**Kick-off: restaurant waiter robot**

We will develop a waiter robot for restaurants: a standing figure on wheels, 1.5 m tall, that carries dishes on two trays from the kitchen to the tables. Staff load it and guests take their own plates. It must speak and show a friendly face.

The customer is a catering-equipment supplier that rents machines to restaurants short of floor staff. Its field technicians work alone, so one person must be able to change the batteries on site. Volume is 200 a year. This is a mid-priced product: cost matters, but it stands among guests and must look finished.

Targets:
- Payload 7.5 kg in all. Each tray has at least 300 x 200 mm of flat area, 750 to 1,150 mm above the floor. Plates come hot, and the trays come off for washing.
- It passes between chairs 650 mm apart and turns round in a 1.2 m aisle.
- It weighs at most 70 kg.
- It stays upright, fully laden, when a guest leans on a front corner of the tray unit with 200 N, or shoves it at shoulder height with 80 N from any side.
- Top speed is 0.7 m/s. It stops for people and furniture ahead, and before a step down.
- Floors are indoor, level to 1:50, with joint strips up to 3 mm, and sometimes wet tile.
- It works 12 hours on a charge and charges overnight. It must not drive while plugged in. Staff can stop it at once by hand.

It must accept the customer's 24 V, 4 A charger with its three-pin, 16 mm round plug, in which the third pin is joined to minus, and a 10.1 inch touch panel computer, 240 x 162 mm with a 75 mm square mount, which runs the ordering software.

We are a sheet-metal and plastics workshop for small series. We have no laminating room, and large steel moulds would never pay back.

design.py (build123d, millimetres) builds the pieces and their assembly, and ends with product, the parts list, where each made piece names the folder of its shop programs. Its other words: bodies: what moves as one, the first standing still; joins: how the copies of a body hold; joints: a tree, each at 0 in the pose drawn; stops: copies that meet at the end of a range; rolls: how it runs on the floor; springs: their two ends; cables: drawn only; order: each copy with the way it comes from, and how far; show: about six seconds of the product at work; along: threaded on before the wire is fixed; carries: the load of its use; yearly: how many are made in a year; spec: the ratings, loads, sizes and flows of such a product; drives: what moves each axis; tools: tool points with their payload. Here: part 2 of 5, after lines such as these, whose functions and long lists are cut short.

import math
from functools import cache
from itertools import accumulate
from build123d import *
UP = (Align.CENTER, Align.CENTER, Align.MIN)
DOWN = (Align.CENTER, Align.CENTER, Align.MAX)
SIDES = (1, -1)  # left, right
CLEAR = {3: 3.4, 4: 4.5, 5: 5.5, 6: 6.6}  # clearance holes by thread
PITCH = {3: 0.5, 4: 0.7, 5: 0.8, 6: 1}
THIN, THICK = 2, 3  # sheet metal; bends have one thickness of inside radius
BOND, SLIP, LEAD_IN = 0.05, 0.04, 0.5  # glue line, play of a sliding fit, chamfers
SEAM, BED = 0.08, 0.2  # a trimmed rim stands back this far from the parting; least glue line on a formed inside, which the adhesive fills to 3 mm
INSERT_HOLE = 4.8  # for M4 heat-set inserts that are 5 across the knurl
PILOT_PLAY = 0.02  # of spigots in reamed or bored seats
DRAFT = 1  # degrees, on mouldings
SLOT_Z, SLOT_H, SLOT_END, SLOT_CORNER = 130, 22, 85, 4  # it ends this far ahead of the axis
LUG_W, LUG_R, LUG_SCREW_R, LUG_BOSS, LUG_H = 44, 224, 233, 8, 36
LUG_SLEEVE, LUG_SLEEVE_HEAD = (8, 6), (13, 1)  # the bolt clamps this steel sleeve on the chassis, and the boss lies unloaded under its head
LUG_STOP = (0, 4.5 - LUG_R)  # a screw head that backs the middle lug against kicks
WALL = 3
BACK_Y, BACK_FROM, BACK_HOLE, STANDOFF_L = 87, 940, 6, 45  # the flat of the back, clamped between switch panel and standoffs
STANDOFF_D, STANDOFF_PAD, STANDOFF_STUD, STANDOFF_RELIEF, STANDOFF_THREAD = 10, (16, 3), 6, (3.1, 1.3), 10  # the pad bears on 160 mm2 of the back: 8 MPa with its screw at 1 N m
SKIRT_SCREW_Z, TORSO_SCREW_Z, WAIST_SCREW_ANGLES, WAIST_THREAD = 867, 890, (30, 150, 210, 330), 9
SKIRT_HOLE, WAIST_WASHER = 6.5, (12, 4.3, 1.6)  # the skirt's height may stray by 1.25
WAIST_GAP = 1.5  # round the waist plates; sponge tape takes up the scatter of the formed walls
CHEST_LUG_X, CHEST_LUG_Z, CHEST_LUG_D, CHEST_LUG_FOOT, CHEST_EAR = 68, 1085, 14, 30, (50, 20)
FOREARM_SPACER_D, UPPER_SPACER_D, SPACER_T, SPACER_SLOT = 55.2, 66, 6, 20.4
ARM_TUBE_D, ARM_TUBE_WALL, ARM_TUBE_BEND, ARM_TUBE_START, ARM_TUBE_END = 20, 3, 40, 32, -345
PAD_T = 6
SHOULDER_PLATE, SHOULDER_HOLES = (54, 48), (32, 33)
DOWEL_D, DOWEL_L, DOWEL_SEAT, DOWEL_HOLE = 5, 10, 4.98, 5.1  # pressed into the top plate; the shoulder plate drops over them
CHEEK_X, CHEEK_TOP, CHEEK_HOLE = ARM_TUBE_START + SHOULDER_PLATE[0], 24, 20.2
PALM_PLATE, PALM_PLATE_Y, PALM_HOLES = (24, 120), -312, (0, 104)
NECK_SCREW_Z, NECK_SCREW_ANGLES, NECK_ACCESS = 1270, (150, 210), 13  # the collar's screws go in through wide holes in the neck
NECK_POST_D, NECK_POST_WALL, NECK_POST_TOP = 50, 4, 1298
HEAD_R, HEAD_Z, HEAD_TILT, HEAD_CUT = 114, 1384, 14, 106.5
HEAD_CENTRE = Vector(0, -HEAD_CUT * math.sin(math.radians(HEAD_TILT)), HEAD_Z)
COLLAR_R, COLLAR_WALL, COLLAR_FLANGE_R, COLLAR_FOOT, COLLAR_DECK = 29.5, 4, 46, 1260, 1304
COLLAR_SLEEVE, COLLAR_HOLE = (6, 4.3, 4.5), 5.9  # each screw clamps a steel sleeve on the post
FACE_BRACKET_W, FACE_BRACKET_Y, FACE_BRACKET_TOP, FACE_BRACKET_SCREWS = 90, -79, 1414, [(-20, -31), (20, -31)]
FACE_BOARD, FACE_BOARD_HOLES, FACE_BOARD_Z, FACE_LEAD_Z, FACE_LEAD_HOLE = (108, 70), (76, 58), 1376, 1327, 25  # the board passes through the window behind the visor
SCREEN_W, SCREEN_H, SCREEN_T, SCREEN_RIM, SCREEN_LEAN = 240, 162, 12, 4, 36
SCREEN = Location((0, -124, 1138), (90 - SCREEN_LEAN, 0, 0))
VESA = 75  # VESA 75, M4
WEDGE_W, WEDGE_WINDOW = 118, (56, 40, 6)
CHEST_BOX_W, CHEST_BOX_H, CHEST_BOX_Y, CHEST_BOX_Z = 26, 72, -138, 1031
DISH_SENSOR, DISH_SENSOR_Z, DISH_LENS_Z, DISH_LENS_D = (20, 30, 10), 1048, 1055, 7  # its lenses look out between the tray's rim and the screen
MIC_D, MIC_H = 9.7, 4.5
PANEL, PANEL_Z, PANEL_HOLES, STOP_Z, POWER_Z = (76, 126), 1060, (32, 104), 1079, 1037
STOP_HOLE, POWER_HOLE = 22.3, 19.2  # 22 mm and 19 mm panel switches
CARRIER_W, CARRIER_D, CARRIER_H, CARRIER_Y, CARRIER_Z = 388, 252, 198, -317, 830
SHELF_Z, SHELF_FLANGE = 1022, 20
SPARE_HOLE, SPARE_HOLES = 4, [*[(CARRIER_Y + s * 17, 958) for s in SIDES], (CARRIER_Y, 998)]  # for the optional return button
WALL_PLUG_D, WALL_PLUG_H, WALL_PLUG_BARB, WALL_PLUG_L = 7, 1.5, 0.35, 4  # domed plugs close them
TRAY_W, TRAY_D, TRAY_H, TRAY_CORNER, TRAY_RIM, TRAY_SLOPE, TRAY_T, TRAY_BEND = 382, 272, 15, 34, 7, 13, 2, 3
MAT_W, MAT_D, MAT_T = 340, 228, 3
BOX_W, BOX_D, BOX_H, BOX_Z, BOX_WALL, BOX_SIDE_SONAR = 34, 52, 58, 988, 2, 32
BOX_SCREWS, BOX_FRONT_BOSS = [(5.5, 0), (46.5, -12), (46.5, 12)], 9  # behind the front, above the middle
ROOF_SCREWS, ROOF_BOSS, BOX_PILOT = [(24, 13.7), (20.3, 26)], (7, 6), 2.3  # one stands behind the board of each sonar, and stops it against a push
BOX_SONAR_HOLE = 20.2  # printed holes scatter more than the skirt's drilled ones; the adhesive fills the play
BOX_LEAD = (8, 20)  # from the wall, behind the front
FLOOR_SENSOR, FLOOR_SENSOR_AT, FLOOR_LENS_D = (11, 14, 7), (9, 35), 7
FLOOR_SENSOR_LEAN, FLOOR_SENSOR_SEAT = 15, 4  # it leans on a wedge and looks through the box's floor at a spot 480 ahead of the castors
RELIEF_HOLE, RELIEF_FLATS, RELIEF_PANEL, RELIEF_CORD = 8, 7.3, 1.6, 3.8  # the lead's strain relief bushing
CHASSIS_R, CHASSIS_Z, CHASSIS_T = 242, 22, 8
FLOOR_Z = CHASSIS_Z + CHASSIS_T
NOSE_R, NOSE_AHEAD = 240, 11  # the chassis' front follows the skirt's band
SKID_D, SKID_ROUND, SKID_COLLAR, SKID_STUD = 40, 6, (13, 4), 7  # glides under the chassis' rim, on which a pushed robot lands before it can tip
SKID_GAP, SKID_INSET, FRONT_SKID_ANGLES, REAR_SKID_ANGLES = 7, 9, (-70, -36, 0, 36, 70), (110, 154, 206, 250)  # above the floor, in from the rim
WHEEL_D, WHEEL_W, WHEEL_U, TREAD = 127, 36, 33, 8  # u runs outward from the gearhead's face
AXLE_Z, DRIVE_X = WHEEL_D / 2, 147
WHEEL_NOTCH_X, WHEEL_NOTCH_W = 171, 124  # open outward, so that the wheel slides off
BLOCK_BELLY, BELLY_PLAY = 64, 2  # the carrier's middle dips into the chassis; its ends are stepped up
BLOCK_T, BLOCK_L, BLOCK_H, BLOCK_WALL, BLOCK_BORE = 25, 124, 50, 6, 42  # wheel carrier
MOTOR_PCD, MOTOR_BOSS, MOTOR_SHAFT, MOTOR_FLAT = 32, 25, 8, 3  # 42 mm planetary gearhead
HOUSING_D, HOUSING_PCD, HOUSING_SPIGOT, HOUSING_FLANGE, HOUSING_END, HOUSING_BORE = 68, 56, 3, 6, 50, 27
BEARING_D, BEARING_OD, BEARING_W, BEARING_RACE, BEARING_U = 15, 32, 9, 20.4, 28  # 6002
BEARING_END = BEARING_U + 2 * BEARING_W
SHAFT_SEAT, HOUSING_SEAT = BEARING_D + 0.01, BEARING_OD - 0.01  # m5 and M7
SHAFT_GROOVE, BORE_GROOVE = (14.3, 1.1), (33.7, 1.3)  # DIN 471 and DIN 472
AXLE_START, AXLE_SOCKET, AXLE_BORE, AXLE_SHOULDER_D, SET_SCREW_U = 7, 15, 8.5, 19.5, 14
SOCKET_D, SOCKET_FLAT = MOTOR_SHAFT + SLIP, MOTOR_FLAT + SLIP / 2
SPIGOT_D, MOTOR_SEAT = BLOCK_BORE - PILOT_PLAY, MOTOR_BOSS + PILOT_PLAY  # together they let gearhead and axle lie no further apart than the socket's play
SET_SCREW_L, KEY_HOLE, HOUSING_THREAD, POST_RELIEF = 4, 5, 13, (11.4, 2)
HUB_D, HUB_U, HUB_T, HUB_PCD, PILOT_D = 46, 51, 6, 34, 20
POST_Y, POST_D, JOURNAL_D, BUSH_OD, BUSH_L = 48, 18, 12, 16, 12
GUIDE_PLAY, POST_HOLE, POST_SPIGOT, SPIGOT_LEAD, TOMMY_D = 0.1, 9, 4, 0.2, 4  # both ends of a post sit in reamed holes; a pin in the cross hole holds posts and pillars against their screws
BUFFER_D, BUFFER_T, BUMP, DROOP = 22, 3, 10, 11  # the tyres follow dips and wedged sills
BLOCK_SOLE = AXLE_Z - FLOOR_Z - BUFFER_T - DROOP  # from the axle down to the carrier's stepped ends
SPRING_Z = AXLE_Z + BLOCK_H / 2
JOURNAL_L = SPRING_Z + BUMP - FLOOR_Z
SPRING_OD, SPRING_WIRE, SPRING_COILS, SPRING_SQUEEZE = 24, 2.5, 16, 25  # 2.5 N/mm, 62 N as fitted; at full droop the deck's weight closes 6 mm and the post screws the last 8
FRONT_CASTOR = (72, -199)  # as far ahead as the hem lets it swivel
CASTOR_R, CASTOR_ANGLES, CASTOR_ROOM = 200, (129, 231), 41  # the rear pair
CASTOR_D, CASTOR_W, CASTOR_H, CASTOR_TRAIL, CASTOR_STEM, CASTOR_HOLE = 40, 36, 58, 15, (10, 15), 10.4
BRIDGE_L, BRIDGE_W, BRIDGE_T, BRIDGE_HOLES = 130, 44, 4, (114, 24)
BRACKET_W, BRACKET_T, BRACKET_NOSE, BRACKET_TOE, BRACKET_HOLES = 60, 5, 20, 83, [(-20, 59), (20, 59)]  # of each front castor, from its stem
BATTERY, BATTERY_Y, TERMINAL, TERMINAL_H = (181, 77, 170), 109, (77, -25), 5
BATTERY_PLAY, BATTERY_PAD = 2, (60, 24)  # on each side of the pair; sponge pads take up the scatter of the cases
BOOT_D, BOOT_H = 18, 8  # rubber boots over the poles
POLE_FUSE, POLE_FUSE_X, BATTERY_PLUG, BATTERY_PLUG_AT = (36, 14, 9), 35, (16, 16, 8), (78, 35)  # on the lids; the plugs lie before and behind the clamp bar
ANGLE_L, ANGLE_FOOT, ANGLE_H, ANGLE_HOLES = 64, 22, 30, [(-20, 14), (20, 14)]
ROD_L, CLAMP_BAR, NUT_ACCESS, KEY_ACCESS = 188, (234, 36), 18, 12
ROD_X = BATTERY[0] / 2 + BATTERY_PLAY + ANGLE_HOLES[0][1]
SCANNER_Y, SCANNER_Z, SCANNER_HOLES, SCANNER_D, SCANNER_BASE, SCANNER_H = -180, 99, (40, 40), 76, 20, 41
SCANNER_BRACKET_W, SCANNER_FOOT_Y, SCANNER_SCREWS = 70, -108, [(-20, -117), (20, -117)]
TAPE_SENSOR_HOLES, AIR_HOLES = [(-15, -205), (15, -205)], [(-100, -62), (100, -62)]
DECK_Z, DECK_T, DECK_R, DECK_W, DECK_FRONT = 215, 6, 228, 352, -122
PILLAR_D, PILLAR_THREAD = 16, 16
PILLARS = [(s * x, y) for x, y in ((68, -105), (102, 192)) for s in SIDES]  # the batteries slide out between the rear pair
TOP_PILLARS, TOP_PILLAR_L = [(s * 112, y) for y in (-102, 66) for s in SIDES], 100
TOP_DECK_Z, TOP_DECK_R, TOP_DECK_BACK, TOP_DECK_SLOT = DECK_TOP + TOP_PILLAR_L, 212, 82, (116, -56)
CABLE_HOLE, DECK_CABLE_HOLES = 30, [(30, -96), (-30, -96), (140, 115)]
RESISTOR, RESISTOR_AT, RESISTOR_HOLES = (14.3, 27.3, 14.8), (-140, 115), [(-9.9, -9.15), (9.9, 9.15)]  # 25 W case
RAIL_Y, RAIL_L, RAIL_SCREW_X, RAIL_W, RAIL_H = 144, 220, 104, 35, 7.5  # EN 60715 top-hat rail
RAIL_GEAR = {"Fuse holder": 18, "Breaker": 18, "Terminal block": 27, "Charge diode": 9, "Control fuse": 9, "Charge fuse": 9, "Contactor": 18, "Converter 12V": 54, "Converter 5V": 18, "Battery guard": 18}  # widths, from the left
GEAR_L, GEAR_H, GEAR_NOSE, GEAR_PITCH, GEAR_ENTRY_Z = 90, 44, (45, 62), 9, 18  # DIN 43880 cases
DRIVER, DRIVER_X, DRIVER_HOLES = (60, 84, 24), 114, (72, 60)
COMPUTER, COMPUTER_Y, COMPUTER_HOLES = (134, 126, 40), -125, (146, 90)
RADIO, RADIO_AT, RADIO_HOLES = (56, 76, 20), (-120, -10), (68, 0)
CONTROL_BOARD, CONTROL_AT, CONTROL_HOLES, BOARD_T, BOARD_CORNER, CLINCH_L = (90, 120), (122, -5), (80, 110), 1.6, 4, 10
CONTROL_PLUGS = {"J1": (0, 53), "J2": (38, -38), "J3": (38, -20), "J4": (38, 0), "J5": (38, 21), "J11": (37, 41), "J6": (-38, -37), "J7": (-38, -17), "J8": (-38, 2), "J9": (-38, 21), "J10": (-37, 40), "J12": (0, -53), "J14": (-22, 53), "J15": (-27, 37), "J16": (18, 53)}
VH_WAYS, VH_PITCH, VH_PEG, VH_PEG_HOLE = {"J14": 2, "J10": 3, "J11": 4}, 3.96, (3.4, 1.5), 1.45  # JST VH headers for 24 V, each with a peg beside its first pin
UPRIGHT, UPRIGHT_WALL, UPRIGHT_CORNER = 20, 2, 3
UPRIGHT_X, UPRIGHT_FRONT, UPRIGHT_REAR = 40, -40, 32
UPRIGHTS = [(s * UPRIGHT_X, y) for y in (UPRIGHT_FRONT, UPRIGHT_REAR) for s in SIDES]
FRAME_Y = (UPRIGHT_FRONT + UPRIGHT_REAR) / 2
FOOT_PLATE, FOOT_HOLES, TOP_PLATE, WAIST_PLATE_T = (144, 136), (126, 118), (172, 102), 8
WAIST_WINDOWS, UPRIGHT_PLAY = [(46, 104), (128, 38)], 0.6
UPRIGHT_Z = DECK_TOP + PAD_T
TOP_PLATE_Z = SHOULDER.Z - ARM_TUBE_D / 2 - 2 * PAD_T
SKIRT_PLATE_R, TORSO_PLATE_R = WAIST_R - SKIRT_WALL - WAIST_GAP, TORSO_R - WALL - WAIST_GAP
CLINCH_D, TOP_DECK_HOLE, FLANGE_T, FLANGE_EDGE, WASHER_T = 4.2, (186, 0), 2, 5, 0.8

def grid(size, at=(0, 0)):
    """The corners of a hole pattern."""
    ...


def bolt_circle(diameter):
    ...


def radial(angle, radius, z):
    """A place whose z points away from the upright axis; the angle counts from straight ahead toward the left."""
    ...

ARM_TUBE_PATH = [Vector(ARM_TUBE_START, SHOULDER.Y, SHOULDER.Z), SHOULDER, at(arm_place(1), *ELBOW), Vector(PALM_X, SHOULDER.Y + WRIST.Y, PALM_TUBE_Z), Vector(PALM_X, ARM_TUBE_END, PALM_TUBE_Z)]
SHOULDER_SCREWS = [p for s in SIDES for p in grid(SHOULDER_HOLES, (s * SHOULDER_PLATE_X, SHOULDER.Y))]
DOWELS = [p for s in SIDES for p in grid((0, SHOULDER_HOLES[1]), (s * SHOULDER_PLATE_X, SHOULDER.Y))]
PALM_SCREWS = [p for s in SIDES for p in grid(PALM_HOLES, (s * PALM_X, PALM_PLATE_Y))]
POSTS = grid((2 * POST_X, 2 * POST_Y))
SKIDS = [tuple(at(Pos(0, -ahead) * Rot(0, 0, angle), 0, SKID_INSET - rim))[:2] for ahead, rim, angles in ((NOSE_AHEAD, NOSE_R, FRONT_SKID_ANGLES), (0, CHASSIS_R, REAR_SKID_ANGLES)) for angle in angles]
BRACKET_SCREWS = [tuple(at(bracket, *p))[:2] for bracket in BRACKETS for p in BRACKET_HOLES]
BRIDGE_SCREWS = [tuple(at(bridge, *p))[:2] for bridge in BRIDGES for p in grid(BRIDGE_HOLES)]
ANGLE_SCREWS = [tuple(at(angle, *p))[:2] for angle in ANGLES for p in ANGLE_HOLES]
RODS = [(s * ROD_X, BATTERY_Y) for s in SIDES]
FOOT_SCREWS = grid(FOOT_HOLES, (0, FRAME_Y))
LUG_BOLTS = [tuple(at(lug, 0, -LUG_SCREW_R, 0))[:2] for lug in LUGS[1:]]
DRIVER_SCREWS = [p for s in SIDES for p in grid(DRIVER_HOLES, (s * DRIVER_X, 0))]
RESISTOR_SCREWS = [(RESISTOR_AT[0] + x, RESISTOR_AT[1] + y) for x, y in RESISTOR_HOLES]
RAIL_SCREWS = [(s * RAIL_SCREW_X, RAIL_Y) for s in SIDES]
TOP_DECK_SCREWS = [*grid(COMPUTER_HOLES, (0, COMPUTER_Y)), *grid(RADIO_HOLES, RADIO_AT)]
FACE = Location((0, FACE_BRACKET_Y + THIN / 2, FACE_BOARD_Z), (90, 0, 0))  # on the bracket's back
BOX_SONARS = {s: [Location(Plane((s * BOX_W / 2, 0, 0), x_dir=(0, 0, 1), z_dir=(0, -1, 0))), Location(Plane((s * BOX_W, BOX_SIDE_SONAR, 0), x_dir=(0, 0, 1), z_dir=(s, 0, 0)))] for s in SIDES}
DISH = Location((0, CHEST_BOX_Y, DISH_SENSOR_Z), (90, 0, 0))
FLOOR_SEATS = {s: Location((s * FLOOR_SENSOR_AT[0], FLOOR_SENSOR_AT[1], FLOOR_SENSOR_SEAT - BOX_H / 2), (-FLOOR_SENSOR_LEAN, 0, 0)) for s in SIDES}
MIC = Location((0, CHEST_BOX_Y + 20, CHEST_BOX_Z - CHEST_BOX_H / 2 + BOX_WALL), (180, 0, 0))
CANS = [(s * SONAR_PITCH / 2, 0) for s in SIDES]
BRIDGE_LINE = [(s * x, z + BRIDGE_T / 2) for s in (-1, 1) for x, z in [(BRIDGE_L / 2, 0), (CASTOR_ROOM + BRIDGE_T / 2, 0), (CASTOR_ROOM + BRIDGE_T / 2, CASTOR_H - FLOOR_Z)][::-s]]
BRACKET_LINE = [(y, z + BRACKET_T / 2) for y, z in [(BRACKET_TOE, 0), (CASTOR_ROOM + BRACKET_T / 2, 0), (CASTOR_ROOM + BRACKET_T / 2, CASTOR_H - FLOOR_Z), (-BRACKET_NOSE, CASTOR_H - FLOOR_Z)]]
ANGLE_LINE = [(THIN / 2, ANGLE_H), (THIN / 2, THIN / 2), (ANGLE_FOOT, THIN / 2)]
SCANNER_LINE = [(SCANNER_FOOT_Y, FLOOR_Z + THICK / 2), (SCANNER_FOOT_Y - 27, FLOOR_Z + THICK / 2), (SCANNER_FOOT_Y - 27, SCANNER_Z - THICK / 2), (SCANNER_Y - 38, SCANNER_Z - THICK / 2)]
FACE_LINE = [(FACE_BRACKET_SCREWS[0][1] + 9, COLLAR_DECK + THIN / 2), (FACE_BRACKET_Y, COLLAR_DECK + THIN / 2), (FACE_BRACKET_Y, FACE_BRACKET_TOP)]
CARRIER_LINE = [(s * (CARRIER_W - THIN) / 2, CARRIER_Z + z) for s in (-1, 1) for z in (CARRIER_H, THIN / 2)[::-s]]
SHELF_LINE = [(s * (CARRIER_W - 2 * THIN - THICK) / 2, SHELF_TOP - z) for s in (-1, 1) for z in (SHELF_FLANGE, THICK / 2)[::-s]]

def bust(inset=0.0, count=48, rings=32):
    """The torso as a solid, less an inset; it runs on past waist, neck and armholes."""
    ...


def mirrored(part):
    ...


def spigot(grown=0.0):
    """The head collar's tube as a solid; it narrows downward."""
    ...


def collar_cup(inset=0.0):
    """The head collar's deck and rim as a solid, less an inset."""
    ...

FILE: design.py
def head_room():
    return Solid.make_sphere(HEAD_R - WALL - BED, Plane(HEAD_CENTRE, z_dir=(1, 0, 0), x_dir=(0, 0, 1)))


def bare_collar():
    with BuildPart() as collar:
        add(collar_cup())
        add(collar_cup(COLLAR_WALL), mode=Mode.SUBTRACT)
        add(head_room(), mode=Mode.INTERSECT)
        add(spigot())
        chamfer(collar.edges().group_by(Axis.Z)[0], 1)
        add(spigot(-COLLAR_WALL), mode=Mode.SUBTRACT)
        with Locations(*[(*p, COLLAR_DECK) for p in FACE_BRACKET_SCREWS]):  # for M4 inserts
            Cylinder(INSERT_HOLE / 2, 3 * COLLAR_WALL, mode=Mode.SUBTRACT)
    return collar.part


def make_head_collar():
    """Its rim is bonded into the head; its tube is screwed to the post, inside the neck."""
    with BuildPart() as collar:
        add(bare_collar())
        with Locations(*[radial(angle, COLLAR_R, NECK_SCREW_Z) for angle in NECK_SCREW_ANGLES]):
            Cylinder(COLLAR_HOLE / 2, 3 * COLLAR_WALL, mode=Mode.SUBTRACT)
    return collar.part


def wedge_body(inset=0.0):
    """The screen wedge as a solid, less an inset, in the screen's frame."""
    with BuildPart() as body:
        with BuildSketch(Plane.XY.offset(-SCREEN_T - inset)):
            RectangleRounded(WEDGE_W - 2 * inset, WEDGE_W - 2 * inset, 10 - inset)
        extrude(amount=-60, taper=-DRAFT)
    return body.part


def chest_under_screen():
    return bust().moved(SCREEN.inverse() * Pos(0, -BOND, 0))


def make_screen_wedge():
    with BuildPart() as wedge:
        add(wedge_body())
        add([wedge_body(WALL), chest_under_screen()], mode=Mode.SUBTRACT)
        with BuildSketch(Plane.XY.offset(-SCREEN_T)):
            RectangleRounded(*WEDGE_WINDOW)
            with Locations(*grid((VESA, VESA))):
                Circle(CLEAR[4] / 2)
        extrude(amount=-WALL, mode=Mode.SUBTRACT)
    return wedge.part


def chest_box_body(inset=0.0):
    """The chest box as a solid, less an inset; its roof slopes down under the screen's wedge."""
    with BuildPart() as body:
        with BuildSketch(Plane.XZ.offset(-CHEST_BOX_Y - inset)), Locations((0, CHEST_BOX_Z)):
            RectangleRounded(CHEST_BOX_W - 2 * inset, CHEST_BOX_H - 2 * inset, BOX_WALL - inset / 2)
        extrude(amount=-50)
        split(bisect_by=Plane(SCREEN * Location((0, -WEDGE_W / 2 - 1.5 - inset, 0), (-90, 0, 0))), keep=Keep.BOTTOM)
    return body.part


def make_chest_box():
    with BuildPart() as box:
        add(chest_box_body())
        add([chest_box_body(BOX_WALL), bust().moved(Pos(0, -BOND, 0))], mode=Mode.SUBTRACT)
        with BuildSketch(DISH):
            RectangleRounded(DISH_SENSOR[0] + BED, DISH_SENSOR[1] + BED, 3)
        extrude(amount=-BOX_WALL, mode=Mode.SUBTRACT)
        with Locations(MIC):  # sound hole
            Cylinder(MIC_D / 2 - 1.1, BOX_WALL, align=UP, mode=Mode.SUBTRACT)
    return box.part


def make_left_sensor_box():
    """Open toward the carrier's wall, which closes it."""
    with BuildPart() as box:
        Box(BOX_W, BOX_D, BOX_H, align=(Align.MIN, Align.MIN, Align.CENTER))
        fillet(box.edges().filter_by(lambda edge: edge.center().X > 1), 1.5)
        with Locations((0, BOX_WALL, 0)):
            Box(BOX_W - BOX_WALL, BOX_D - 2 * BOX_WALL, BOX_H - 2 * BOX_WALL, align=(Align.MIN, Align.MIN, Align.CENTER), mode=Mode.SUBTRACT)
        for screws, length in ((BOX_SCREWS[:1], BOX_FRONT_BOSS), (BOX_SCREWS[1:], BOX_W - BOX_WALL)):  # bosses
            with BuildSketch(Plane.YZ), Locations(*screws):
                Rectangle(7.4, 7)
                Circle(BOX_PILOT / 2, mode=Mode.SUBTRACT)
            extrude(amount=length)
        with Locations(*[(*p, BOX_H / 2) for p in ROOF_SCREWS]):
            Cylinder(ROOF_BOSS[0] / 2, ROOF_BOSS[1], align=DOWN)
            Cylinder(BOX_PILOT / 2, ROOF_BOSS[1], align=DOWN, mode=Mode.SUBTRACT)
        with Locations(*BOX_SONARS[1]), Locations(*CANS):
            Cylinder(BOX_SONAR_HOLE / 2, 2 * BOX_WALL, mode=Mode.SUBTRACT)
        with BuildSketch(Plane.XY.offset(-BOX_H / 2)), Locations(BOX_LEAD):  # for the lead's bushing, in a floor that is thinned for it
            Circle(RELIEF_HOLE / 2)
            Rectangle(RELIEF_HOLE, RELIEF_FLATS, mode=Mode.INTERSECT)
        extrude(amount=BOX_WALL, mode=Mode.SUBTRACT)
        with Locations((*BOX_LEAD, RELIEF_PANEL - BOX_H / 2)):
            Cylinder(RELIEF_HOLE / 2 + 2, BOX_WALL, align=UP, mode=Mode.SUBTRACT)
        with BuildSketch(Plane(FLOOR_SEATS[1])):  # the floor sensor's wedge and window
            Rectangle(*FLOOR_SENSOR[:2])
        extrude(amount=-2 * FLOOR_SENSOR_SEAT)
        split(bisect_by=Plane.XY.offset(-BOX_H / 2))
        with Locations(FLOOR_SEATS[1]):
            Cylinder((FLOOR_LENS_D + BED) / 2, 2 * FLOOR_SENSOR_SEAT, align=DOWN, mode=Mode.SUBTRACT)
    return box.part


def make_right_sensor_box():
    return mirrored(make_left_sensor_box())


def tray_dish(inset=0.0):
    """All that lies above the tray's underside, less an inset."""
    rise = TRAY_H - TRAY_T
    shift = inset * math.tan(math.atan2(rise, TRAY_SLOPE) / 2)
    with BuildPart() as dish:
        with BuildSketch(Plane.XY.offset(rise + inset)):
            edge = TRAY_RIM + shift
            RectangleRounded(TRAY_W - 2 * edge, TRAY_D - 2 * edge, TRAY_CORNER - edge)
        extrude(amount=-rise, taper=math.degrees(math.atan2(TRAY_SLOPE, rise)))
        fillet(dish.edges().group_by(Axis.Z)[0], TRAY_BEND + TRAY_T - inset)
        with Locations((0, 0, rise + inset)):
            Box(2 * TRAY_W, 2 * TRAY_D, 10, align=UP)
        fillet(dish.faces().filter_by(Axis.Z).sort_by(Axis.Z)[1].inner_wires()[0].edges(), TRAY_BEND + inset)
    return dish.part


def make_tray():
    with BuildPart() as tray:
        with BuildSketch():
            RectangleRounded(TRAY_W, TRAY_D, TRAY_CORNER)
        extrude(amount=TRAY_H + 1)
        add(tray_dish(), mode=Mode.INTERSECT)
        add(tray_dish(TRAY_T), mode=Mode.SUBTRACT)
    return tray.part


def arm_spacer(diameter):
    """A rib that is bonded to the tube and to both halves of the shell; the lead lies in the slot."""
    with BuildPart() as spacer:
        with BuildSketch():
            Circle(diameter / 2)
            with Locations((diameter / 2, 0)):
                SlotCenterToCenter(diameter, SPACER_SLOT, mode=Mode.SUBTRACT)
        extrude(amount=SPACER_T)
    return spacer.part


def make_forearm_spacer():
    return arm_spacer(FOREARM_SPACER_D)


def make_upper_arm_spacer():
    return arm_spacer(UPPER_SPACER_D)


# ---------------------------------------------------------------- plates and bent sheet


def holes(points, diameter):
    """Round holes in the sketch that is being drawn."""
    with Locations(*points):
        Circle(diameter / 2, mode=Mode.SUBTRACT)


def bores(places, diameter, length=10):
    """Round holes through a wall of the part that is being built."""
    with Locations(*places):
        Cylinder(diameter / 2, length, mode=Mode.SUBTRACT)


def tapped(size, depth):
    """A blind thread at the present places, with its core hole three pitches deeper."""
    Cylinder(size / 2, depth, align=DOWN, mode=Mode.SUBTRACT)
    Cylinder((size - PITCH[size]) / 2, depth + 3 * PITCH[size], align=DOWN, mode=Mode.SUBTRACT)


def bent_strip(line, width, thickness, plane, corner):
    """Sheet that is bent along a middle line, with its four corners rounded."""
    with BuildPart() as strip:
        with BuildSketch(plane):
            with BuildLine():
                FilletPolyline(*line, radius=1.5 * thickness)
            trace(line_width=thickness)
        extrude(amount=width / 2, both=True)
        ends = [plane.from_local_coords((*p, s * width / 2)) for p in (line[0], line[-1]) for s in SIDES]
        fillet([min(strip.edges(), key=lambda edge: (edge.center() - end).length) for end in ends], corner)
    return strip.part


def make_chassis():
    with BuildPart() as chassis:
        with BuildSketch() as flat:
            Circle(CHASSIS_R)
            with Locations((0, -NOSE_AHEAD)):
                Circle(NOSE_R)
            with Locations(*[Rot(0, 0, angle) * Pos(0, -CASTOR_R - CASTOR_ROOM) for angle in CASTOR_ANGLES]):
                SlotCenterToCenter(2 * CASTOR_ROOM, 2 * CASTOR_ROOM, rotation=90, mode=Mode.SUBTRACT)
            with Locations(*[(s * FRONT_CASTOR[0], FRONT_CASTOR[1] - CASTOR_ROOM) for s in SIDES]):
                SlotCenterToCenter(2 * CASTOR_ROOM, 2 * CASTOR_ROOM, rotation=90, mode=Mode.SUBTRACT)
            for start, width in ((WHEEL_NOTCH_X, WHEEL_NOTCH_W), (DRIVE_X - BELLY_PLAY, BLOCK_BELLY + 2 * BELLY_PLAY)):
                with PolarLocations(start, 2):
                    RectangleRounded(CHASSIS_R, width, 4, align=(Align.MIN, Align.CENTER), mode=Mode.SUBTRACT)
            fillet(flat.vertices().filter_by(lambda v: Vector(v).length > CHASSIS_R - 1), 5)
            holes(PILLARS, CLEAR[6])
            holes(POSTS, POST_HOLE)
            holes(TAPE_SENSOR_HOLES, CLEAR[5])
            holes(AIR_HOLES, CABLE_HOLE)
            holes([*BRACKET_SCREWS, *BRIDGE_SCREWS, *ANGLE_SCREWS, *SCANNER_SCREWS, *LUG_BOLTS, LUG_STOP], 5)
            holes([*RODS, *SKIDS], 6)
        extrude(amount=CHASSIS_T)
    return chassis.part


def make_castor_bridge():
    with BuildPart() as bridge:
        add(bent_strip(BRIDGE_LINE, BRIDGE_W, BRIDGE_T, Plane.XZ, 5))
        bores(grid(BRIDGE_HOLES), CLEAR[5])
        bores([(0, 0, CASTOR_H - FLOOR_Z)], CASTOR_HOLE)
    return bridge.part


def make_castor_bracket():
    with BuildPart() as bracket:
        add(bent_strip(BRACKET_LINE, BRACKET_W, BRACKET_T, Plane.YZ, 5))
        bores(BRACKET_HOLES, CLEAR[5], 2 * BRACKET_T)
        bores([(0, 0, CASTOR_H - FLOOR_Z)], CASTOR_HOLE, 2 * BRACKET_T)
    return bracket.part


def make_battery_angle():
    with BuildPart() as angle:
        add(bent_strip(ANGLE_LINE, ANGLE_L, THIN, Plane.YZ, 3))
        bores(ANGLE_HOLES, CLEAR[5])
        bores([(0, ANGLE_HOLES[0][1])], CLEAR[6])
    return angle.part


def make_battery_bar():
    with BuildPart() as bar:
        with BuildSketch():
            RectangleRounded(*CLAMP_BAR, 5)
            holes([(s * ROD_X, 0) for s in SIDES], CLEAR[6])
        extrude(amount=THICK)
    return bar.part


def make_scanner_bracket():
    with BuildPart() as bracket:
        add(bent_strip(SCANNER_LINE, SCANNER_BRACKET_W, THICK, Plane.YZ, 5))
        bores([(*p, FLOOR_Z) for p in SCANNER_SCREWS], CLEAR[5])
        bores([(*p, SCANNER_Z) for p in grid(SCANNER_HOLES, (0, SCANNER_Y))], CLEAR[3])
    return bracket.part


def make_main_deck():
    with BuildPart() as deck:
        with BuildSketch() as flat:
            Circle(DECK_R)
            with Locations((0, DECK_FRONT)):
                Rectangle(DECK_W, 2 * DECK_R, align=(Align.CENTER, Align.MIN), mode=Mode.INTERSECT)
            fillet(flat.vertices(), 12)
            holes([*PILLARS, *TOP_PILLARS], CLEAR[6])
            holes(POSTS, POST_HOLE)
            holes(DECK_CABLE_HOLES, CABLE_HOLE)
            holes(RODS, NUT_ACCESS)  # a socket reaches the battery nuts
            holes(ANGLE_SCREWS[-2:], KEY_ACCESS)  # and a key the rear angle's screws
            holes(LUG_BOLTS[-2:], NUT_ACCESS)  # and the rear lugs' screws
            holes(FOOT_SCREWS, 6)
            holes([*DRIVER_SCREWS, *RAIL_SCREWS], 4)
            holes(RESISTOR_SCREWS, 3)
        extrude(amount=DECK_T)
    return deck.part


def make_top_deck():
    with BuildPart() as deck:
        with BuildSketch() as flat:
            Circle(TOP_DECK_R)
            with Locations((0, TOP_DECK_BACK)):
                Rectangle(3 * TOP_DECK_R, TOP_DECK_R, align=(Align.CENTER, Align.MIN), mode=Mode.SUBTRACT)
            with Locations((0, TOP_DECK_SLOT[1])):  # it slides in past the uprights
                Rectangle(TOP_DECK_SLOT[0], TOP_DECK_R, align=(Align.CENTER, Align.MIN), mode=Mode.SUBTRACT)
            fillet(flat.vertices().filter_by(lambda v: abs(v.Y) > 1), 6)
            holes(TOP_PILLARS, CLEAR[6])
            holes([TOP_DECK_HOLE], CABLE_HOLE)
            holes(grid(CONTROL_HOLES, CONTROL_AT), CLINCH_D)
            holes(TOP_DECK_SCREWS, 4)
        extrude(amount=DECK_T)
    return deck.part


def make_foot_plate():
    with BuildPart() as plate:
        with BuildSketch():
            with Locations((0, FRAME_Y)):
                RectangleRounded(*FOOT_PLATE, 8)
            holes(FOOT_SCREWS, CLEAR[6])
            holes(UPRIGHTS, 8)  # they vent the tubes
        extrude(amount=PAD_T)
    return plate.part


def make_upright():
    with BuildPart() as upright:
        with BuildSketch():
            RectangleRounded(UPRIGHT, UPRIGHT, UPRIGHT_CORNER)
            RectangleRounded(UPRIGHT - 2 * UPRIGHT_WALL, UPRIGHT - 2 * UPRIGHT_WALL, UPRIGHT_CORNER - UPRIGHT_WALL, mode=Mode.SUBTRACT)
        extrude(amount=TOP_PLATE_Z - UPRIGHT_Z)
    return upright.part


def waist_plate(radius):
    """Skirt and torso each have a plate of their own, so that neither traps the other."""
    with BuildPart() as plate:
        with BuildSketch():
            Circle(radius)
            with Locations(*grid((2 * UPRIGHT_X - UPRIGHT_PLAY, UPRIGHT_REAR - UPRIGHT_FRONT - UPRIGHT_PLAY), (0, FRAME_Y))):  # the play lies inward; the jig presses the tubes outward
                RectangleRounded(UPRIGHT + UPRIGHT_PLAY, UPRIGHT + UPRIGHT_PLAY, UPRIGHT_CORNER, mode=Mode.SUBTRACT)
            with Locations((0, FRAME_Y)):
                for window in WAIST_WINDOWS:
                    RectangleRounded(*window, 6, mode=Mode.SUBTRACT)
        extrude(amount=WAIST_PLATE_T)
        with Locations(*[radial(angle, radius, WAIST_PLATE_T / 2) for angle in WAIST_SCREW_ANGLES]):
            tapped(4, WAIST_THREAD)
    return plate.part


def make_skirt_plate():
    return waist_plate(SKIRT_PLATE_R)


def make_torso_plate():
    return waist_plate(TORSO_PLATE_R)


def waist_tape(radius):
    with BuildPart() as tape:
        add(ring(2 * (radius + WAIST_GAP - BED / 2), 2 * radius, WAIST_PLATE_T))
        bores([radial(angle, radius, WAIST_PLATE_T / 2) for angle in WAIST_SCREW_ANGLES], 4.2)
    return tape.part


def make_skirt_tape():
    return waist_tape(SKIRT_PLATE_R)


def make_torso_tape():
    return waist_tape(TORSO_PLATE_R)


def make_chest_ear():
    """Welded across a front upright, it stands out where a driver reaches it from behind."""
    with BuildPart() as ear:
        with BuildSketch():
            with Locations((CHEST_EAR[1] / 2, 0)):
                RectangleRounded(*CHEST_EAR, 4, align=(Align.MAX, Align.CENTER))
            holes([(0, 0)], CLEAR[5])
        extrude(amount=PAD_T)
    return ear.part


def make_cross_bar():
    with BuildPart() as bar:
        with BuildSketch():
            Rectangle(2 * UPRIGHT_X - UPRIGHT, UPRIGHT)
            holes(grid((PANEL_HOLES[0], 0)), 4)
        extrude(amount=PAD_T)
    return bar.part


def make_top_plate():
    with BuildPart() as plate:
        with BuildSketch():
            with Locations((0, FRAME_Y)):
                RectangleRounded(*TOP_PLATE, 10)
            holes(SHOULDER_SCREWS, 5)
            holes(DOWELS, DOWEL_SEAT)
            holes([(0, 0)], CABLE_HOLE)
        extrude(amount=PAD_T)
    return plate.part


def make_neck_post():
    """Carries the head, so that the torso's shells bear only the neck."""
    with BuildPart() as post:
        with Locations((0, 0, TOP_PLATE_Z + PAD_T)):
            add(ring(NECK_POST_D, NECK_POST_D - 2 * NECK_POST_WALL, NECK_POST_TOP - TOP_PLATE_Z - PAD_T))
        bores([radial(angle, NECK_POST_D / 2, NECK_SCREW_Z) for angle in NECK_SCREW_ANGLES], 4, 3 * NECK_POST_WALL)
    return post.part


def make_shoulder_plate():
    with BuildPart() as plate:
        with BuildSketch():
            RectangleRounded(*SHOULDER_PLATE, 4)
            holes(grid(SHOULDER_HOLES), CLEAR[5])
            holes(grid((0, SHOULDER_HOLES[1])), DOWEL_HOLE)
        extrude(amount=PAD_T)
    return plate.part


def make_shoulder_cheek():
    """Welded all round the tube and to the shoulder plate's end, it takes the arm's twist."""
    half, high = SHOULDER_PLATE[1] / 2, ARM_TUBE_D / 2 + PAD_T
    with BuildPart() as cheek:
        with BuildSketch() as flat:
            Polygon((-half, -high), (half, -high), (half, PAD_T - high), (CHEEK_TOP / 2, high), (-CHEEK_TOP / 2, high), (-half, PAD_T - high), align=None)
            fillet(flat.vertices(), 2)
            holes([(0, 0)], CHEEK_HOLE)
        extrude(amount=PAD_T)
    return cheek.part


def make_palm_plate():
    with BuildPart() as plate:
        with BuildSketch():
            RectangleRounded(*PALM_PLATE, 8)
            holes(grid(PALM_HOLES), 5)
        extrude(amount=PAD_T)
    return plate.part


def rounded_way(corners, radius):
    """The ends of the straight runs along some corners, when each corner is bent to a radius."""
    stops = [corners[0]]
    for before, corner, after in zip(corners, corners[1:], corners[2:]):
        way_in, way_out = (corner - before).normalized(), (after - corner).normalized()
        reach = radius * math.tan(math.radians(way_in.get_angle(way_out)) / 2)
        stops += [corner - way_in * reach, corner + way_out * reach]
    stops.append(corners[-1])
    return list(zip(stops[::2], stops[1::2]))


def bent_line(corners, radius):
    runs = rounded_way(corners, radius)
    with BuildLine() as line:
        for start, end in runs:
            Line(start, end)
        for (start, end), (following, _) in zip(runs, runs[1:]):
            TangentArc(end, following, tangent=end - start)
    return line.wire()


@cache
def make_left_arm_tube():
    with BuildPart() as tube:
        with BuildLine():
            add(bent_line(ARM_TUBE_PATH, ARM_TUBE_BEND))
        with BuildSketch(Plane(ARM_TUBE_PATH[0], z_dir=(1, 0, 0))):
            Circle(ARM_TUBE_D / 2)
            Circle(ARM_TUBE_D / 2 - ARM_TUBE_WALL, mode=Mode.SUBTRACT)
        sweep()
    return tube.part


def make_right_arm_tube():
    return mirrored(make_left_arm_tube())


def make_switch_panel():
    with BuildPart() as panel:
        with BuildSketch():
            RectangleRounded(*PANEL, 8)
            holes(grid(PANEL_HOLES), CLEAR[4])
            holes([(0, STOP_Z - PANEL_Z)], STOP_HOLE)
            holes([(0, POWER_Z - PANEL_Z)], POWER_HOLE)
        extrude(amount=THIN)
    return panel.part


def make_face_bracket():
    with BuildPart() as bracket:
        add(bent_strip(FACE_LINE, FACE_BRACKET_W, THIN, Plane.YZ, 4))
        bores([(*p, COLLAR_DECK) for p in FACE_BRACKET_SCREWS], CLEAR[4])
        bores([FACE * Pos(*p) for p in grid(FACE_BOARD_HOLES)], CLINCH_D)
        bores([FACE * Pos(0, FACE_LEAD_Z - FACE_BOARD_Z)], FACE_LEAD_HOLE)
    return bracket.part


def make_tray_carrier():
    with BuildPart() as carrier:
        add(bent_strip(CARRIER_LINE, CARRIER_D, THIN, Plane.XZ, 2))
        for s in SIDES:
            wall = Location(Plane((s * CARRIER_W / 2, -CARRIER_Y, 0), x_dir=(0, 1, 0), z_dir=(1, 0, 0)))
            bores([wall * Pos(*p) for p in SPARE_HOLES], SPARE_HOLE)
            bores([wall * Pos(CARRIER_Y - CARRIER_D / 2 + y, BOX_Z + z) for y, z in BOX_SCREWS], CLEAR[3])
    return carrier.part

def make_tray_shelf():
    with BuildPart() as shelf:
        add(bent_strip(SHELF_LINE, CARRIER_D, THICK, Plane.XZ, 2))
        bores([(x, y - CARRIER_Y, SHELF_Z) for x, y in PALM_SCREWS], CLEAR[5])
    return shelf.part


def make_tray_mat():
    with BuildPart() as mat:
        with BuildSketch():
            RectangleRounded(MAT_W, MAT_D, 15)
            holes([(x, y - CARRIER_Y) for x, y in PALM_SCREWS], 12)  # for the screws' heads
        extrude(amount=MAT_T)
    return mat.part


def circuit_board(size, pattern):
    with BuildPart() as board:
        with BuildSketch():
            RectangleRounded(*size, BOARD_CORNER)
            holes(grid(pattern), 3.2)
        extrude(amount=BOARD_T)
    return board.part


def make_control_board():
    with BuildPart() as board:
        add(circuit_board(CONTROL_BOARD, CONTROL_HOLES))
        bores([Vector(CONTROL_PLUGS[name]) - Vector(VH_PEG[0], VH_PEG[1] + (ways - 1) * VH_PITCH) / 2 for name, ways in VH_WAYS.items()], VH_PEG_HOLE)
    return board.part


def make_face_board():
    return circuit_board(FACE_BOARD, FACE_BOARD_HOLES)


# ---------------------------------------------------------------- the drive: z runs outward along the axle, x up


def make_wheel_carrier():
    with BuildPart() as block:
        Box(BLOCK_H, BLOCK_L, BLOCK_T, align=UP)
        with Locations(*[(-BLOCK_SOLE, s * (BLOCK_L + BLOCK_BELLY) / 2) for s in SIDES]):
            Box(BLOCK_H, BLOCK_L, BLOCK_T, align=(Align.MAX, Align.CENTER, Align.MIN), mode=Mode.SUBTRACT)
        with Locations((0, 0, BLOCK_T)):
            CounterBoreHole(MOTOR_SEAT / 2, BLOCK_BORE / 2, BLOCK_T - BLOCK_WALL)
            with Locations(*bolt_circle(HOUSING_PCD)):
                tapped(5, HOUSING_THREAD)
        bores(bolt_circle(MOTOR_PCD), CLEAR[4], 2 * BLOCK_WALL)
        bores([Location((0, s * POST_Y, BLOCK_T / 2), (0, 90, 0)) for s in SIDES], BUSH_OD, BLOCK_H)
        chamfer(block.edges().filter_by(GeomType.CIRCLE).filter_by(lambda edge: round(2 * edge.radius) in (BUSH_OD, BLOCK_BORE) and edge.center().Z > BLOCK_WALL), LEAD_IN)
        bores([Location((BLOCK_H / 2, 0, SET_SCREW_U), (0, 90, 0))], KEY_HOLE)  # the key reaches the set screw here
    return block.part


def turned(outline):
    """A round piece from half of its section, given as (diameter, z)."""
    with BuildPart() as piece:
        with BuildSketch(Plane.XZ):
            with BuildLine():
                Polyline([(diameter / 2, z) for diameter, z in outline], close=True)
            make_face()
        revolve(axis=Axis.Z)
    return piece.part


def rims(part, *wanted):
    """The round edges of a part that have these (diameter, z)."""
    return [edge for edge in part.edges().filter_by(GeomType.CIRCLE) if any(math.dist((2 * edge.radius, edge.arc_center.Z), rim) < 0.01 for rim in wanted)]


def make_bearing_housing():
    start, flange, groove = BLOCK_T - HOUSING_SPIGOT, BLOCK_T + HOUSING_FLANGE, BEARING_END + BORE_GROOVE[1]
    outside = [(SPIGOT_D, start), (SPIGOT_D, BLOCK_T), (HOUSING_D, BLOCK_T), (HOUSING_D, flange), (BLOCK_BORE, flange), (BLOCK_BORE, HOUSING_END)]
    inside = [(HOUSING_SEAT, HOUSING_END), (HOUSING_SEAT, groove), (BORE_GROOVE[0], groove), (BORE_GROOVE[0], BEARING_END), (HOUSING_SEAT, BEARING_END), (HOUSING_SEAT, BEARING_U), (HOUSING_BORE, BEARING_U), (HOUSING_BORE, start)]
    with BuildPart() as housing:
        add(turned(outside + inside))
        chamfer(rims(housing, outside[0], outside[2], outside[3], outside[-1], inside[0]), LEAD_IN)
        bores([(*p, flange) for p in bolt_circle(HOUSING_PCD)], CLEAR[5], 2 * HOUSING_FLANGE)
    return housing.part


def make_axle():
    """The socket's flat carries the torque; the set screw takes up its play."""
    groove, hub, end = BEARING_U - SHAFT_GROOVE[1], HUB_U + HUB_T, HUB_U + 2 * HUB_T
    journal = [(SHAFT_SEAT, AXLE_START), (SHAFT_SEAT, groove), (SHAFT_GROOVE[0], groove), (SHAFT_GROOVE[0], BEARING_U), (SHAFT_SEAT, BEARING_U), (SHAFT_SEAT, BEARING_END)]
    flange = [(AXLE_SHOULDER_D, BEARING_END), (AXLE_SHOULDER_D, HUB_U), (HUB_D, HUB_U), (HUB_D, hub), (PILOT_D - SLIP, hub), (PILOT_D - SLIP, end)]
    with BuildPart() as axle:
        add(turned([(0, AXLE_START), *journal, *flange, (0, end)]))
        chamfer(rims(axle, journal[0], flange[2], flange[3], flange[-1]), LEAD_IN)
        with BuildSketch():
            Circle(SOCKET_D / 2)
            split(bisect_by=Plane.YZ.offset(SOCKET_FLAT), keep=Keep.BOTTOM)
        extrude(amount=end, mode=Mode.SUBTRACT)
        with Locations((0, 0, AXLE_START)):
            Cone(SOCKET_D / 2 + LEAD_IN, 0, SOCKET_D / 2 + LEAD_IN, align=UP, mode=Mode.SUBTRACT)
        with Locations((0, 0, AXLE_START + AXLE_SOCKET)):  # the broach runs out into this bore
            Cylinder(AXLE_BORE / 2, end, align=UP, mode=Mode.SUBTRACT)
        bores([(*p, hub) for p in bolt_circle(HUB_PCD)], 5, 2 * HUB_T)
        with Locations(Location((0, 0, SET_SCREW_U), (0, 90, 0))):
            Cylinder(2, BEARING_D, align=UP, mode=Mode.SUBTRACT)
    return axle.part


def tapped_ends(low, high):
    """Both threads of a post or pillar, and the cross hole between them."""
    with Locations((0, 0, high), Location((0, 0, low), (180, 0, 0))):
        tapped(6, PILLAR_THREAD)
    bores([Location((0, 0, (low + high) / 2), (0, 90, 0))], TOMMY_D, 2 * POST_D)


def make_spring_post():
    length, journal, relief, spigot = DECK_Z - FLOOR_Z, JOURNAL_D - GUIDE_PLAY, JOURNAL_L - POST_RELIEF[1], POST_HOLE - PILOT_PLAY
    low, high = -POST_SPIGOT, length + POST_SPIGOT
    outline = [(spigot, low), (spigot, 0), (journal, 0), (journal, relief), (POST_RELIEF[0], relief), (POST_RELIEF[0], JOURNAL_L), (POST_D, JOURNAL_L), (POST_D, length), (spigot, length), (spigot, high)]
    with BuildPart() as post:
        add(turned([(0, low), *outline, (0, high)]))
        chamfer(rims(post, outline[0], outline[-3], outline[-1]), LEAD_IN)
        chamfer(rims(post, outline[2]), SPIGOT_LEAD)
        tapped_ends(low, high)
    return post.part


def pillar(length):
    with BuildPart() as bar:
        Cylinder(PILLAR_D / 2, length, align=UP)
        chamfer(bar.edges().filter_by(GeomType.CIRCLE), LEAD_IN)
        tapped_ends(0, length)
    return bar.part


def make_deck_pillar():
    return pillar(DECK_Z - FLOOR_Z)


def make_top_pillar():
    return pillar(TOP_PILLAR_L)


def make_panel_standoff():
    """Its stud goes into a cross bar; its pad backs the torso's wall under the switch panel."""
    (relief, undercut), (pad, thickness) = STANDOFF_RELIEF, STANDOFF_PAD
    outline = [(4, -STANDOFF_STUD), (4, -undercut), (relief, -undercut), (relief, 0), (STANDOFF_D, 0), (STANDOFF_D, STANDOFF_L - thickness), (pad, STANDOFF_L - thickness), (pad, STANDOFF_L)]
    with BuildPart() as standoff:
        add(turned([(0, -STANDOFF_STUD), *outline, (0, STANDOFF_L)]))
        chamfer(rims(standoff, outline[0]), LEAD_IN)
        chamfer(rims(standoff, outline[-1]), SPIGOT_LEAD)
        with Locations((0, 0, STANDOFF_L)):
            tapped(4, STANDOFF_THREAD)
        bores([Location((0, 0, STANDOFF_L / 2), (0, 90, 0))], TOMMY_D, 2 * STANDOFF_D)
    return standoff.part


def ring(outside, inside, length):
    with BuildPart() as part:
        with BuildSketch():
            Circle(outside / 2)
            Circle(inside / 2, mode=Mode.SUBTRACT)
        extrude(amount=length)
    return part.part


def make_suspension_spring():
    return ring(SPRING_OD, SPRING_OD - 2 * SPRING_WIRE, DECK_Z - SPRING_Z)


def make_droop_buffer():
    return ring(BUFFER_D, JOURNAL_D + 0.2, BUFFER_T)


# ---------------------------------------------------------------- standard parts

BUTTON_HEADS = {3: (5.7, 1.65, 2), 4: (7.6, 2.2, 2.5), 5: (9.5, 2.75, 3), 6: (10.5, 3.3, 4)}  # ISO 7380: diameter, height, key
CAP_HEADS = {4: (7, 4, 3), 5: (8.5, 5, 4), 6: (10, 6, 5)}  # ISO 4762
SCREW_FLANGE = (13.6, 1.2)  # ISO 7380-2, M6: diameter, thickness


def hexagon(across_flats, low, high, mode=Mode.ADD):
    with BuildSketch(Plane.XY.offset(low)) as outline:
        RegularPolygon(across_flats / 2, 6, major_radius=False)
    extrude(outline.sketch, high - low, mode=mode)


def make_button_screw(size, length):
    diameter, height, key = BUTTON_HEADS[size]
    with BuildPart() as screw:
        with BuildSketch(Plane.XZ):
            with BuildLine():
                Polyline((0.65 * key, height), (0, height), (0, -length), (size / 2, -length), (size / 2, 0), (diameter / 2, 0), (diameter / 2, 0.15 * height))
                RadiusArc((0.65 * key, height), (diameter / 2, 0.15 * height), 0.55 * diameter)
            make_face()
        revolve(axis=Axis.Z)
        hexagon(key, 0.35 * height, height, Mode.SUBTRACT)
    return screw.part


def make_cap_screw(size, length):
    diameter, height, key = CAP_HEADS[size]
    with BuildPart() as screw:
        Cylinder(diameter / 2, height, align=UP)
        Cylinder(size / 2, length, align=DOWN)
        hexagon(key, 0.45 * height, height, Mode.SUBTRACT)
    return screw.part


def make_post_screw():
    with BuildPart() as screw:
        add(make_button_screw(6, 16))
        Cylinder(SCREW_FLANGE[0] / 2, SCREW_FLANGE[1] - 0.1, align=UP)
    return screw.part


def make_castor_nut():  # ISO 4032 M10
    with BuildPart() as nut:
        hexagon(16, 0, 8.4)
        Cylinder(CASTOR_STEM[0] / 2, 8.4, align=UP, mode=Mode.SUBTRACT)
    return nut.part


def make_arm_dowel():
    with BuildPart() as dowel:
        Cylinder(DOWEL_D / 2, DOWEL_L, align=UP)
        chamfer(dowel.edges().filter_by(GeomType.CIRCLE), LEAD_IN)
    return dowel.part


def make_waist_washer():
    return ring(*WAIST_WASHER)


def make_lug_sleeve():
    (outside, bore), (head, thickness) = LUG_SLEEVE, LUG_SLEEVE_HEAD
    with BuildPart() as sleeve:
        add(turned([(bore, 0), (outside, 0), (outside, LUG_BOSS), (head, LUG_BOSS), (head, LUG_BOSS + thickness), (bore, LUG_BOSS + thickness)]))
        chamfer(rims(sleeve, (outside, 0)), SPIGOT_LEAD)
    return sleeve.part


def make_collar_sleeve():
    return ring(*COLLAR_SLEEVE)


def make_skid():
    """z = 0 is the chassis' underside."""
    with BuildPart() as skid:
        with Locations((0, 0, -SKID_COLLAR[1])):
            Cylinder(SKID_D / 2, CHASSIS_Z - SKID_GAP - SKID_COLLAR[1], align=DOWN)
        fillet(skid.edges().group_by(Axis.Z)[0], SKID_ROUND)
        hexagon(SKID_COLLAR[0], -SKID_COLLAR[1], 0)
        Cylinder(3, SKID_STUD, align=UP)
    return skid.part


def make_wall_plug():
    """Its slit, barbed stem snaps out behind the wall."""
    stem, barb = SPARE_HOLE - 0.1, -THIN - 0.1
    with BuildPart() as plug:
        add(turned([(0, WALL_PLUG_H), (WALL_PLUG_D, WALL_PLUG_H), (WALL_PLUG_D, 0), (stem, 0), (stem, barb), (SPARE_HOLE + 2 * WALL_PLUG_BARB, barb), (stem - 0.6, -WALL_PLUG_L), (0, -WALL_PLUG_L)]))
        fillet(rims(plug, (WALL_PLUG_D, WALL_PLUG_H)), WALL_PLUG_H - 0.2)
        Cylinder(stem / 2 - 0.6, WALL_PLUG_L, align=DOWN, mode=Mode.SUBTRACT)
        with PolarLocations(stem / 2, 4):
            Box(2, 0.8, WALL_PLUG_L, align=DOWN, mode=Mode.SUBTRACT)
    return plug.part


def make_set_screw():  # ISO 4026 M4x4
    with BuildPart() as screw:
        Cylinder(2, SET_SCREW_L, align=DOWN)
        hexagon(2, -1.5, 0, Mode.SUBTRACT)
    return screw.part


def make_box_screw():  # 2.9 x 9.5 for plastics
    with BuildPart() as screw:
        add(turned([(0, 2.4), (3.6, 2.4), (5.5, 1.3), (5.5, 0), (2.9, 0), (2.9, -7.2), (0.6, -9.5), (0, -9.5)]))
    return screw.part


def make_battery_rod():
    with BuildPart() as rod:
        Cylinder(3, ROD_L, align=DOWN)
    return rod.part


def make_battery_nut():  # ISO 7040 M6
    with BuildPart() as nut:
        hexagon(10, 0, 5.2)
        Cylinder(4.7, 7, align=UP)
        Cylinder(3, 7, align=UP, mode=Mode.SUBTRACT)
    return nut.part


def make_insert(size, length):
    with BuildPart() as insert:
        Cylinder((size + 1) / 2, length, align=DOWN)
        Cylinder(size / 2, length, align=DOWN, mode=Mode.SUBTRACT)
    return insert.part


def make_nylon_washer():
    return ring(9, 4.3, WASHER_T)


def make_clinch_standoff():
    return ring(CLINCH_D, 3, CLINCH_L)


def make_inner_ring():
    return ring(BEARING_RACE, BEARING_D, BEARING_W)


def make_outer_ring():
    """With its balls and seals."""
    race, land = BEARING_RACE + 0.2, BEARING_OD - 4
    return turned([(BEARING_OD, 0), (BEARING_OD, BEARING_W), (land, BEARING_W), (land, BEARING_W - 0.3), (race, BEARING_W - 0.3), (race, 0.3), (land, 0.3), (land, 0)])


def make_cable_bush():
    """Its barbed fingers snap out under the plate."""
    neck, barb, end = CABLE_HOLE - 0.2, -DECK_T - 0.2, -DECK_T - 4
    with BuildPart() as bush:
        add(turned([(CABLE_HOLE + 4, 1.5), (CABLE_HOLE + 4, 0), (neck, 0), (neck, barb), (CABLE_HOLE + 1, barb), (CABLE_HOLE - 1.2, end), (CABLE_HOLE - 2.6, end), (CABLE_HOLE - 2.6, 1.5)]))
        with PolarLocations(CABLE_HOLE / 2, 8):
            Box(6, 1.5, -end, align=DOWN, mode=Mode.SUBTRACT)
    return bush.part


def make_grommet():
    with BuildPart() as grommet:
        with Locations((0, 0, THIN), (0, 0, -THIN)):
            Cylinder(FACE_LEAD_HOLE / 2 + 3, THIN)
        fillet(grommet.edges().filter_by(GeomType.CIRCLE), 0.8)
        Cylinder(FACE_LEAD_HOLE / 2, THIN)
        Cylinder(FACE_LEAD_HOLE / 2 - 3, 3 * THIN, mode=Mode.SUBTRACT)
    return grommet.part


# ---------------------------------------------------------------- bought units


def make_wheel_rim():
    rim, web, end = WHEEL_D - 2 * TREAD, HUB_U + HUB_T, WHEEL_U + WHEEL_W
    with BuildPart() as wheel:
        add(turned([(rim, WHEEL_U), (rim, end), (rim - 8, end), (rim - 10, web + HUB_T), (PILOT_D, web + HUB_T), (PILOT_D, web), (rim - 10, web), (rim - 8, WHEEL_U)]))
        bores([(*p, web) for p in bolt_circle(HUB_PCD)], CLEAR[5], 2 * HUB_T)
        with Locations((0, 0, web)), PolarLocations(0.33 * rim, 8):
            Cylinder(9, HUB_T, align=UP, mode=Mode.SUBTRACT)
    return wheel.part


def make_wheel_tyre():
    with BuildPart() as tyre:
        with Locations((0, 0, WHEEL_U)):
            add(ring(WHEEL_D, WHEEL_D - 2 * TREAD, WHEEL_W))
        fillet(rims(tyre, (WHEEL_D, WHEEL_U), (WHEEL_D, WHEEL_U + WHEEL_W)), 6)
    return tyre.part


def make_battery():
    with BuildPart() as battery:
        Box(*BATTERY, align=UP)
        fillet(battery.edges().filter_by(Axis.Z), 3)
        with Locations(*[(s * TERMINAL[0], TERMINAL[1], BATTERY[2]) for s in SIDES]):  # M5 terminals with their bolts
            Cylinder(7, 2, align=UP)
            Cylinder(4, TERMINAL_H, align=UP)
    return battery.part


def make_battery_pad():
    """As squeezed between an angle and the battery."""
    with BuildPart() as pad:
        with Locations((0, 0, ANGLE_H)):
            Box(BATTERY_PAD[0], BATTERY_PLAY, BATTERY_PAD[1], align=(Align.CENTER, Align.MAX, Align.MAX))
    return pad.part


def make_pole_boot():
    """It grips the terminal's foot; the lead leaves toward -x."""
    with BuildPart() as boot:
        Cylinder(BOOT_D / 2, BOOT_H, align=UP)
        fillet(boot.edges().group_by(Axis.Z)[-1], 1.5)
        Cylinder(6.95, BOOT_H - 1.5, align=UP, mode=Mode.SUBTRACT)
        Box(BOOT_D, 4.5, BOOT_H - 1.5, align=(Align.MAX, Align.CENTER, Align.MIN), mode=Mode.SUBTRACT)
    return boot.part


def make_pole_fuse():
    with BuildPart() as holder:
        Box(*POLE_FUSE, align=UP)
        fillet(holder.edges().filter_by(Axis.X), 1.5)
    return holder.part


def plug_nose(play=0.0):
    """The keyed nose of a battery plug, which points along x."""
    with BuildSketch(Plane.YZ.offset(BATTERY_PLUG[0] / 2)) as nose:
        with Locations((0, BATTERY_PLUG[2] / 2)):
            Rectangle(BATTERY_PLUG[1] - 3 + play, BATTERY_PLUG[2] - 3 + play)
        chamfer(nose.vertices().group_by(Axis.X)[0], 1.5)
    return nose.sketch


def make_battery_plug():
    with BuildPart() as plug:
        Box(*BATTERY_PLUG, align=UP)
        extrude(plug_nose(), 7)
    return plug.part


def make_battery_socket():
    with BuildPart() as socket:
        with Locations((BATTERY_PLUG[0], 0, 0)):
            Box(*BATTERY_PLUG, align=UP)
        extrude(plug_nose(-SLIP), 7.5, mode=Mode.SUBTRACT)  # it grips the nose
    return socket.part


def make_scanner_base():
    with BuildPart() as base:
        Cylinder(SCANNER_D / 2, SCANNER_BASE, align=UP)
        chamfer(base.edges().filter_by(GeomType.CIRCLE), 1)
        Cylinder(10, SCANNER_BASE + 8, align=UP)  # the head's bearing
        bores(grid(SCANNER_HOLES), 3, 14)
    return base.part


def make_scanner_head():
    with BuildPart() as head:
        with Locations((0, 0, SCANNER_H)):
            Cylinder(SCANNER_D / 2 - 2, SCANNER_H - SCANNER_BASE - 0.2, align=DOWN)
        fillet(head.edges().group_by(Axis.Z)[-1], 3)
        Cylinder(10.05, SCANNER_BASE + 8.1, align=UP, mode=Mode.SUBTRACT)
        bores([Location((s * 11, -SCANNER_D / 2, SLOT_Z - SCANNER_Z), (90, 0, 0)) for s in SIDES], 11, 16)  # laser and lens
    return head.part


def make_rail():
    with BuildPart() as rail:
        with BuildSketch(Plane.YZ):
            Rectangle(RAIL_W - 8, RAIL_H, align=(Align.CENTER, Align.MIN))
            with Locations((0, RAIL_H - 0.5)):
                Rectangle(RAIL_W, 1)
            with Locations((0, 1)):
                Rectangle(RAIL_W - 10, RAIL_H, align=(Align.CENTER, Align.MIN), mode=Mode.SUBTRACT)
        extrude(amount=RAIL_L / 2, both=True)
        bores(grid((2 * RAIL_SCREW_X, 0)), CLEAR[4])
    return rail.part


def make_rail_gear(name):
    """A case that clips over the rail, with a row of screw terminals at each end."""
    width = RAIL_GEAR[name]
    with BuildPart() as gear:
        with Locations((0, 0, -5)):
            Box(width - 0.2, GEAR_L, GEAR_H + 5, align=UP)
        Box(width - 0.2, *GEAR_NOSE, align=UP)
        with BuildSketch(Plane.YZ):  # two latches catch under the rail's lips
            lip = RAIL_W / 2
            Polygon((0, 0), (0, -5), (lip + 0.4, -5), (lip - 0.6, -1.6), (lip - 0.6, -1), (lip, -1), (lip, 0), align=None)
            with Locations((lip + 2.2, -5)):
                Rectangle(1.4, 16, align=(Align.CENTER, Align.MIN))
            mirror(about=Plane.YZ)
        extrude(amount=width, both=True, mode=Mode.SUBTRACT)
        with GridLocations(GEAR_PITCH, GEAR_L, width // GEAR_PITCH, 2), Locations((0, 0, GEAR_ENTRY_Z)):
            Box(6, 4, 6, mode=Mode.SUBTRACT)
        with GridLocations(GEAR_PITCH, GEAR_L - 20, width // GEAR_PITCH, 2), Locations((0, 0, GEAR_H)):
            Cylinder(3, 4, mode=Mode.SUBTRACT)
        if name == "Breaker" or "fuse" in name.lower():
            with Locations((0, 6, GEAR_NOSE[1])):  # lever
                Box(2 * width / 3, 8, 8, align=UP)
    return gear.part


def flanged_case(size, pattern, fins):
    width, depth, height = size
    with BuildPart() as case:
        Box(width, depth, height, align=UP)
        fillet(case.edges().filter_by(Axis.Z), 3)
        Box(pattern[0] + 2 * FLANGE_EDGE, depth, FLANGE_T, align=UP)
        bores(grid(pattern), CLEAR[4], 2 * FLANGE_T)
        if fins:
            with Locations((0, 0, height)), GridLocations(width / (fins + 1), 0, fins, 1):
                Box(0.6 * width / (fins + 1), depth, height / 4, align=DOWN, mode=Mode.SUBTRACT)
    return case.part


def make_motor_driver():
    return flanged_case(DRIVER, DRIVER_HOLES, 7)


def make_brake_resistor():
    with BuildPart() as resistor:
        Box(*RESISTOR, align=UP)
        with Locations(*RESISTOR_HOLES):  # feet
            Box(8, 9, FLANGE_T, align=UP)
        bores(RESISTOR_HOLES, 3.2, 2 * FLANGE_T)
        with Locations(*[(x, y, FLANGE_T) for x, y in RESISTOR_HOLES]):  # the fins leave room for the screws' heads
            Cylinder(3.1, RESISTOR[2], align=UP, mode=Mode.SUBTRACT)
        with Locations(Location((0, 0, RESISTOR[2] / 2), (90, 0, 0))):  # solder tags
            Cylinder(1, RESISTOR[1] + 22)
    return resistor.part


def make_computer():
    return flanged_case(COMPUTER, COMPUTER_HOLES, 15)


def make_radio():
    with BuildPart() as radio:
        add(flanged_case(RADIO, RADIO_HOLES, 0))
        with Locations((15, 25, RADIO[2])):  # aerial
            Cone(5, 3.5, 100, align=UP)
    return radio.part
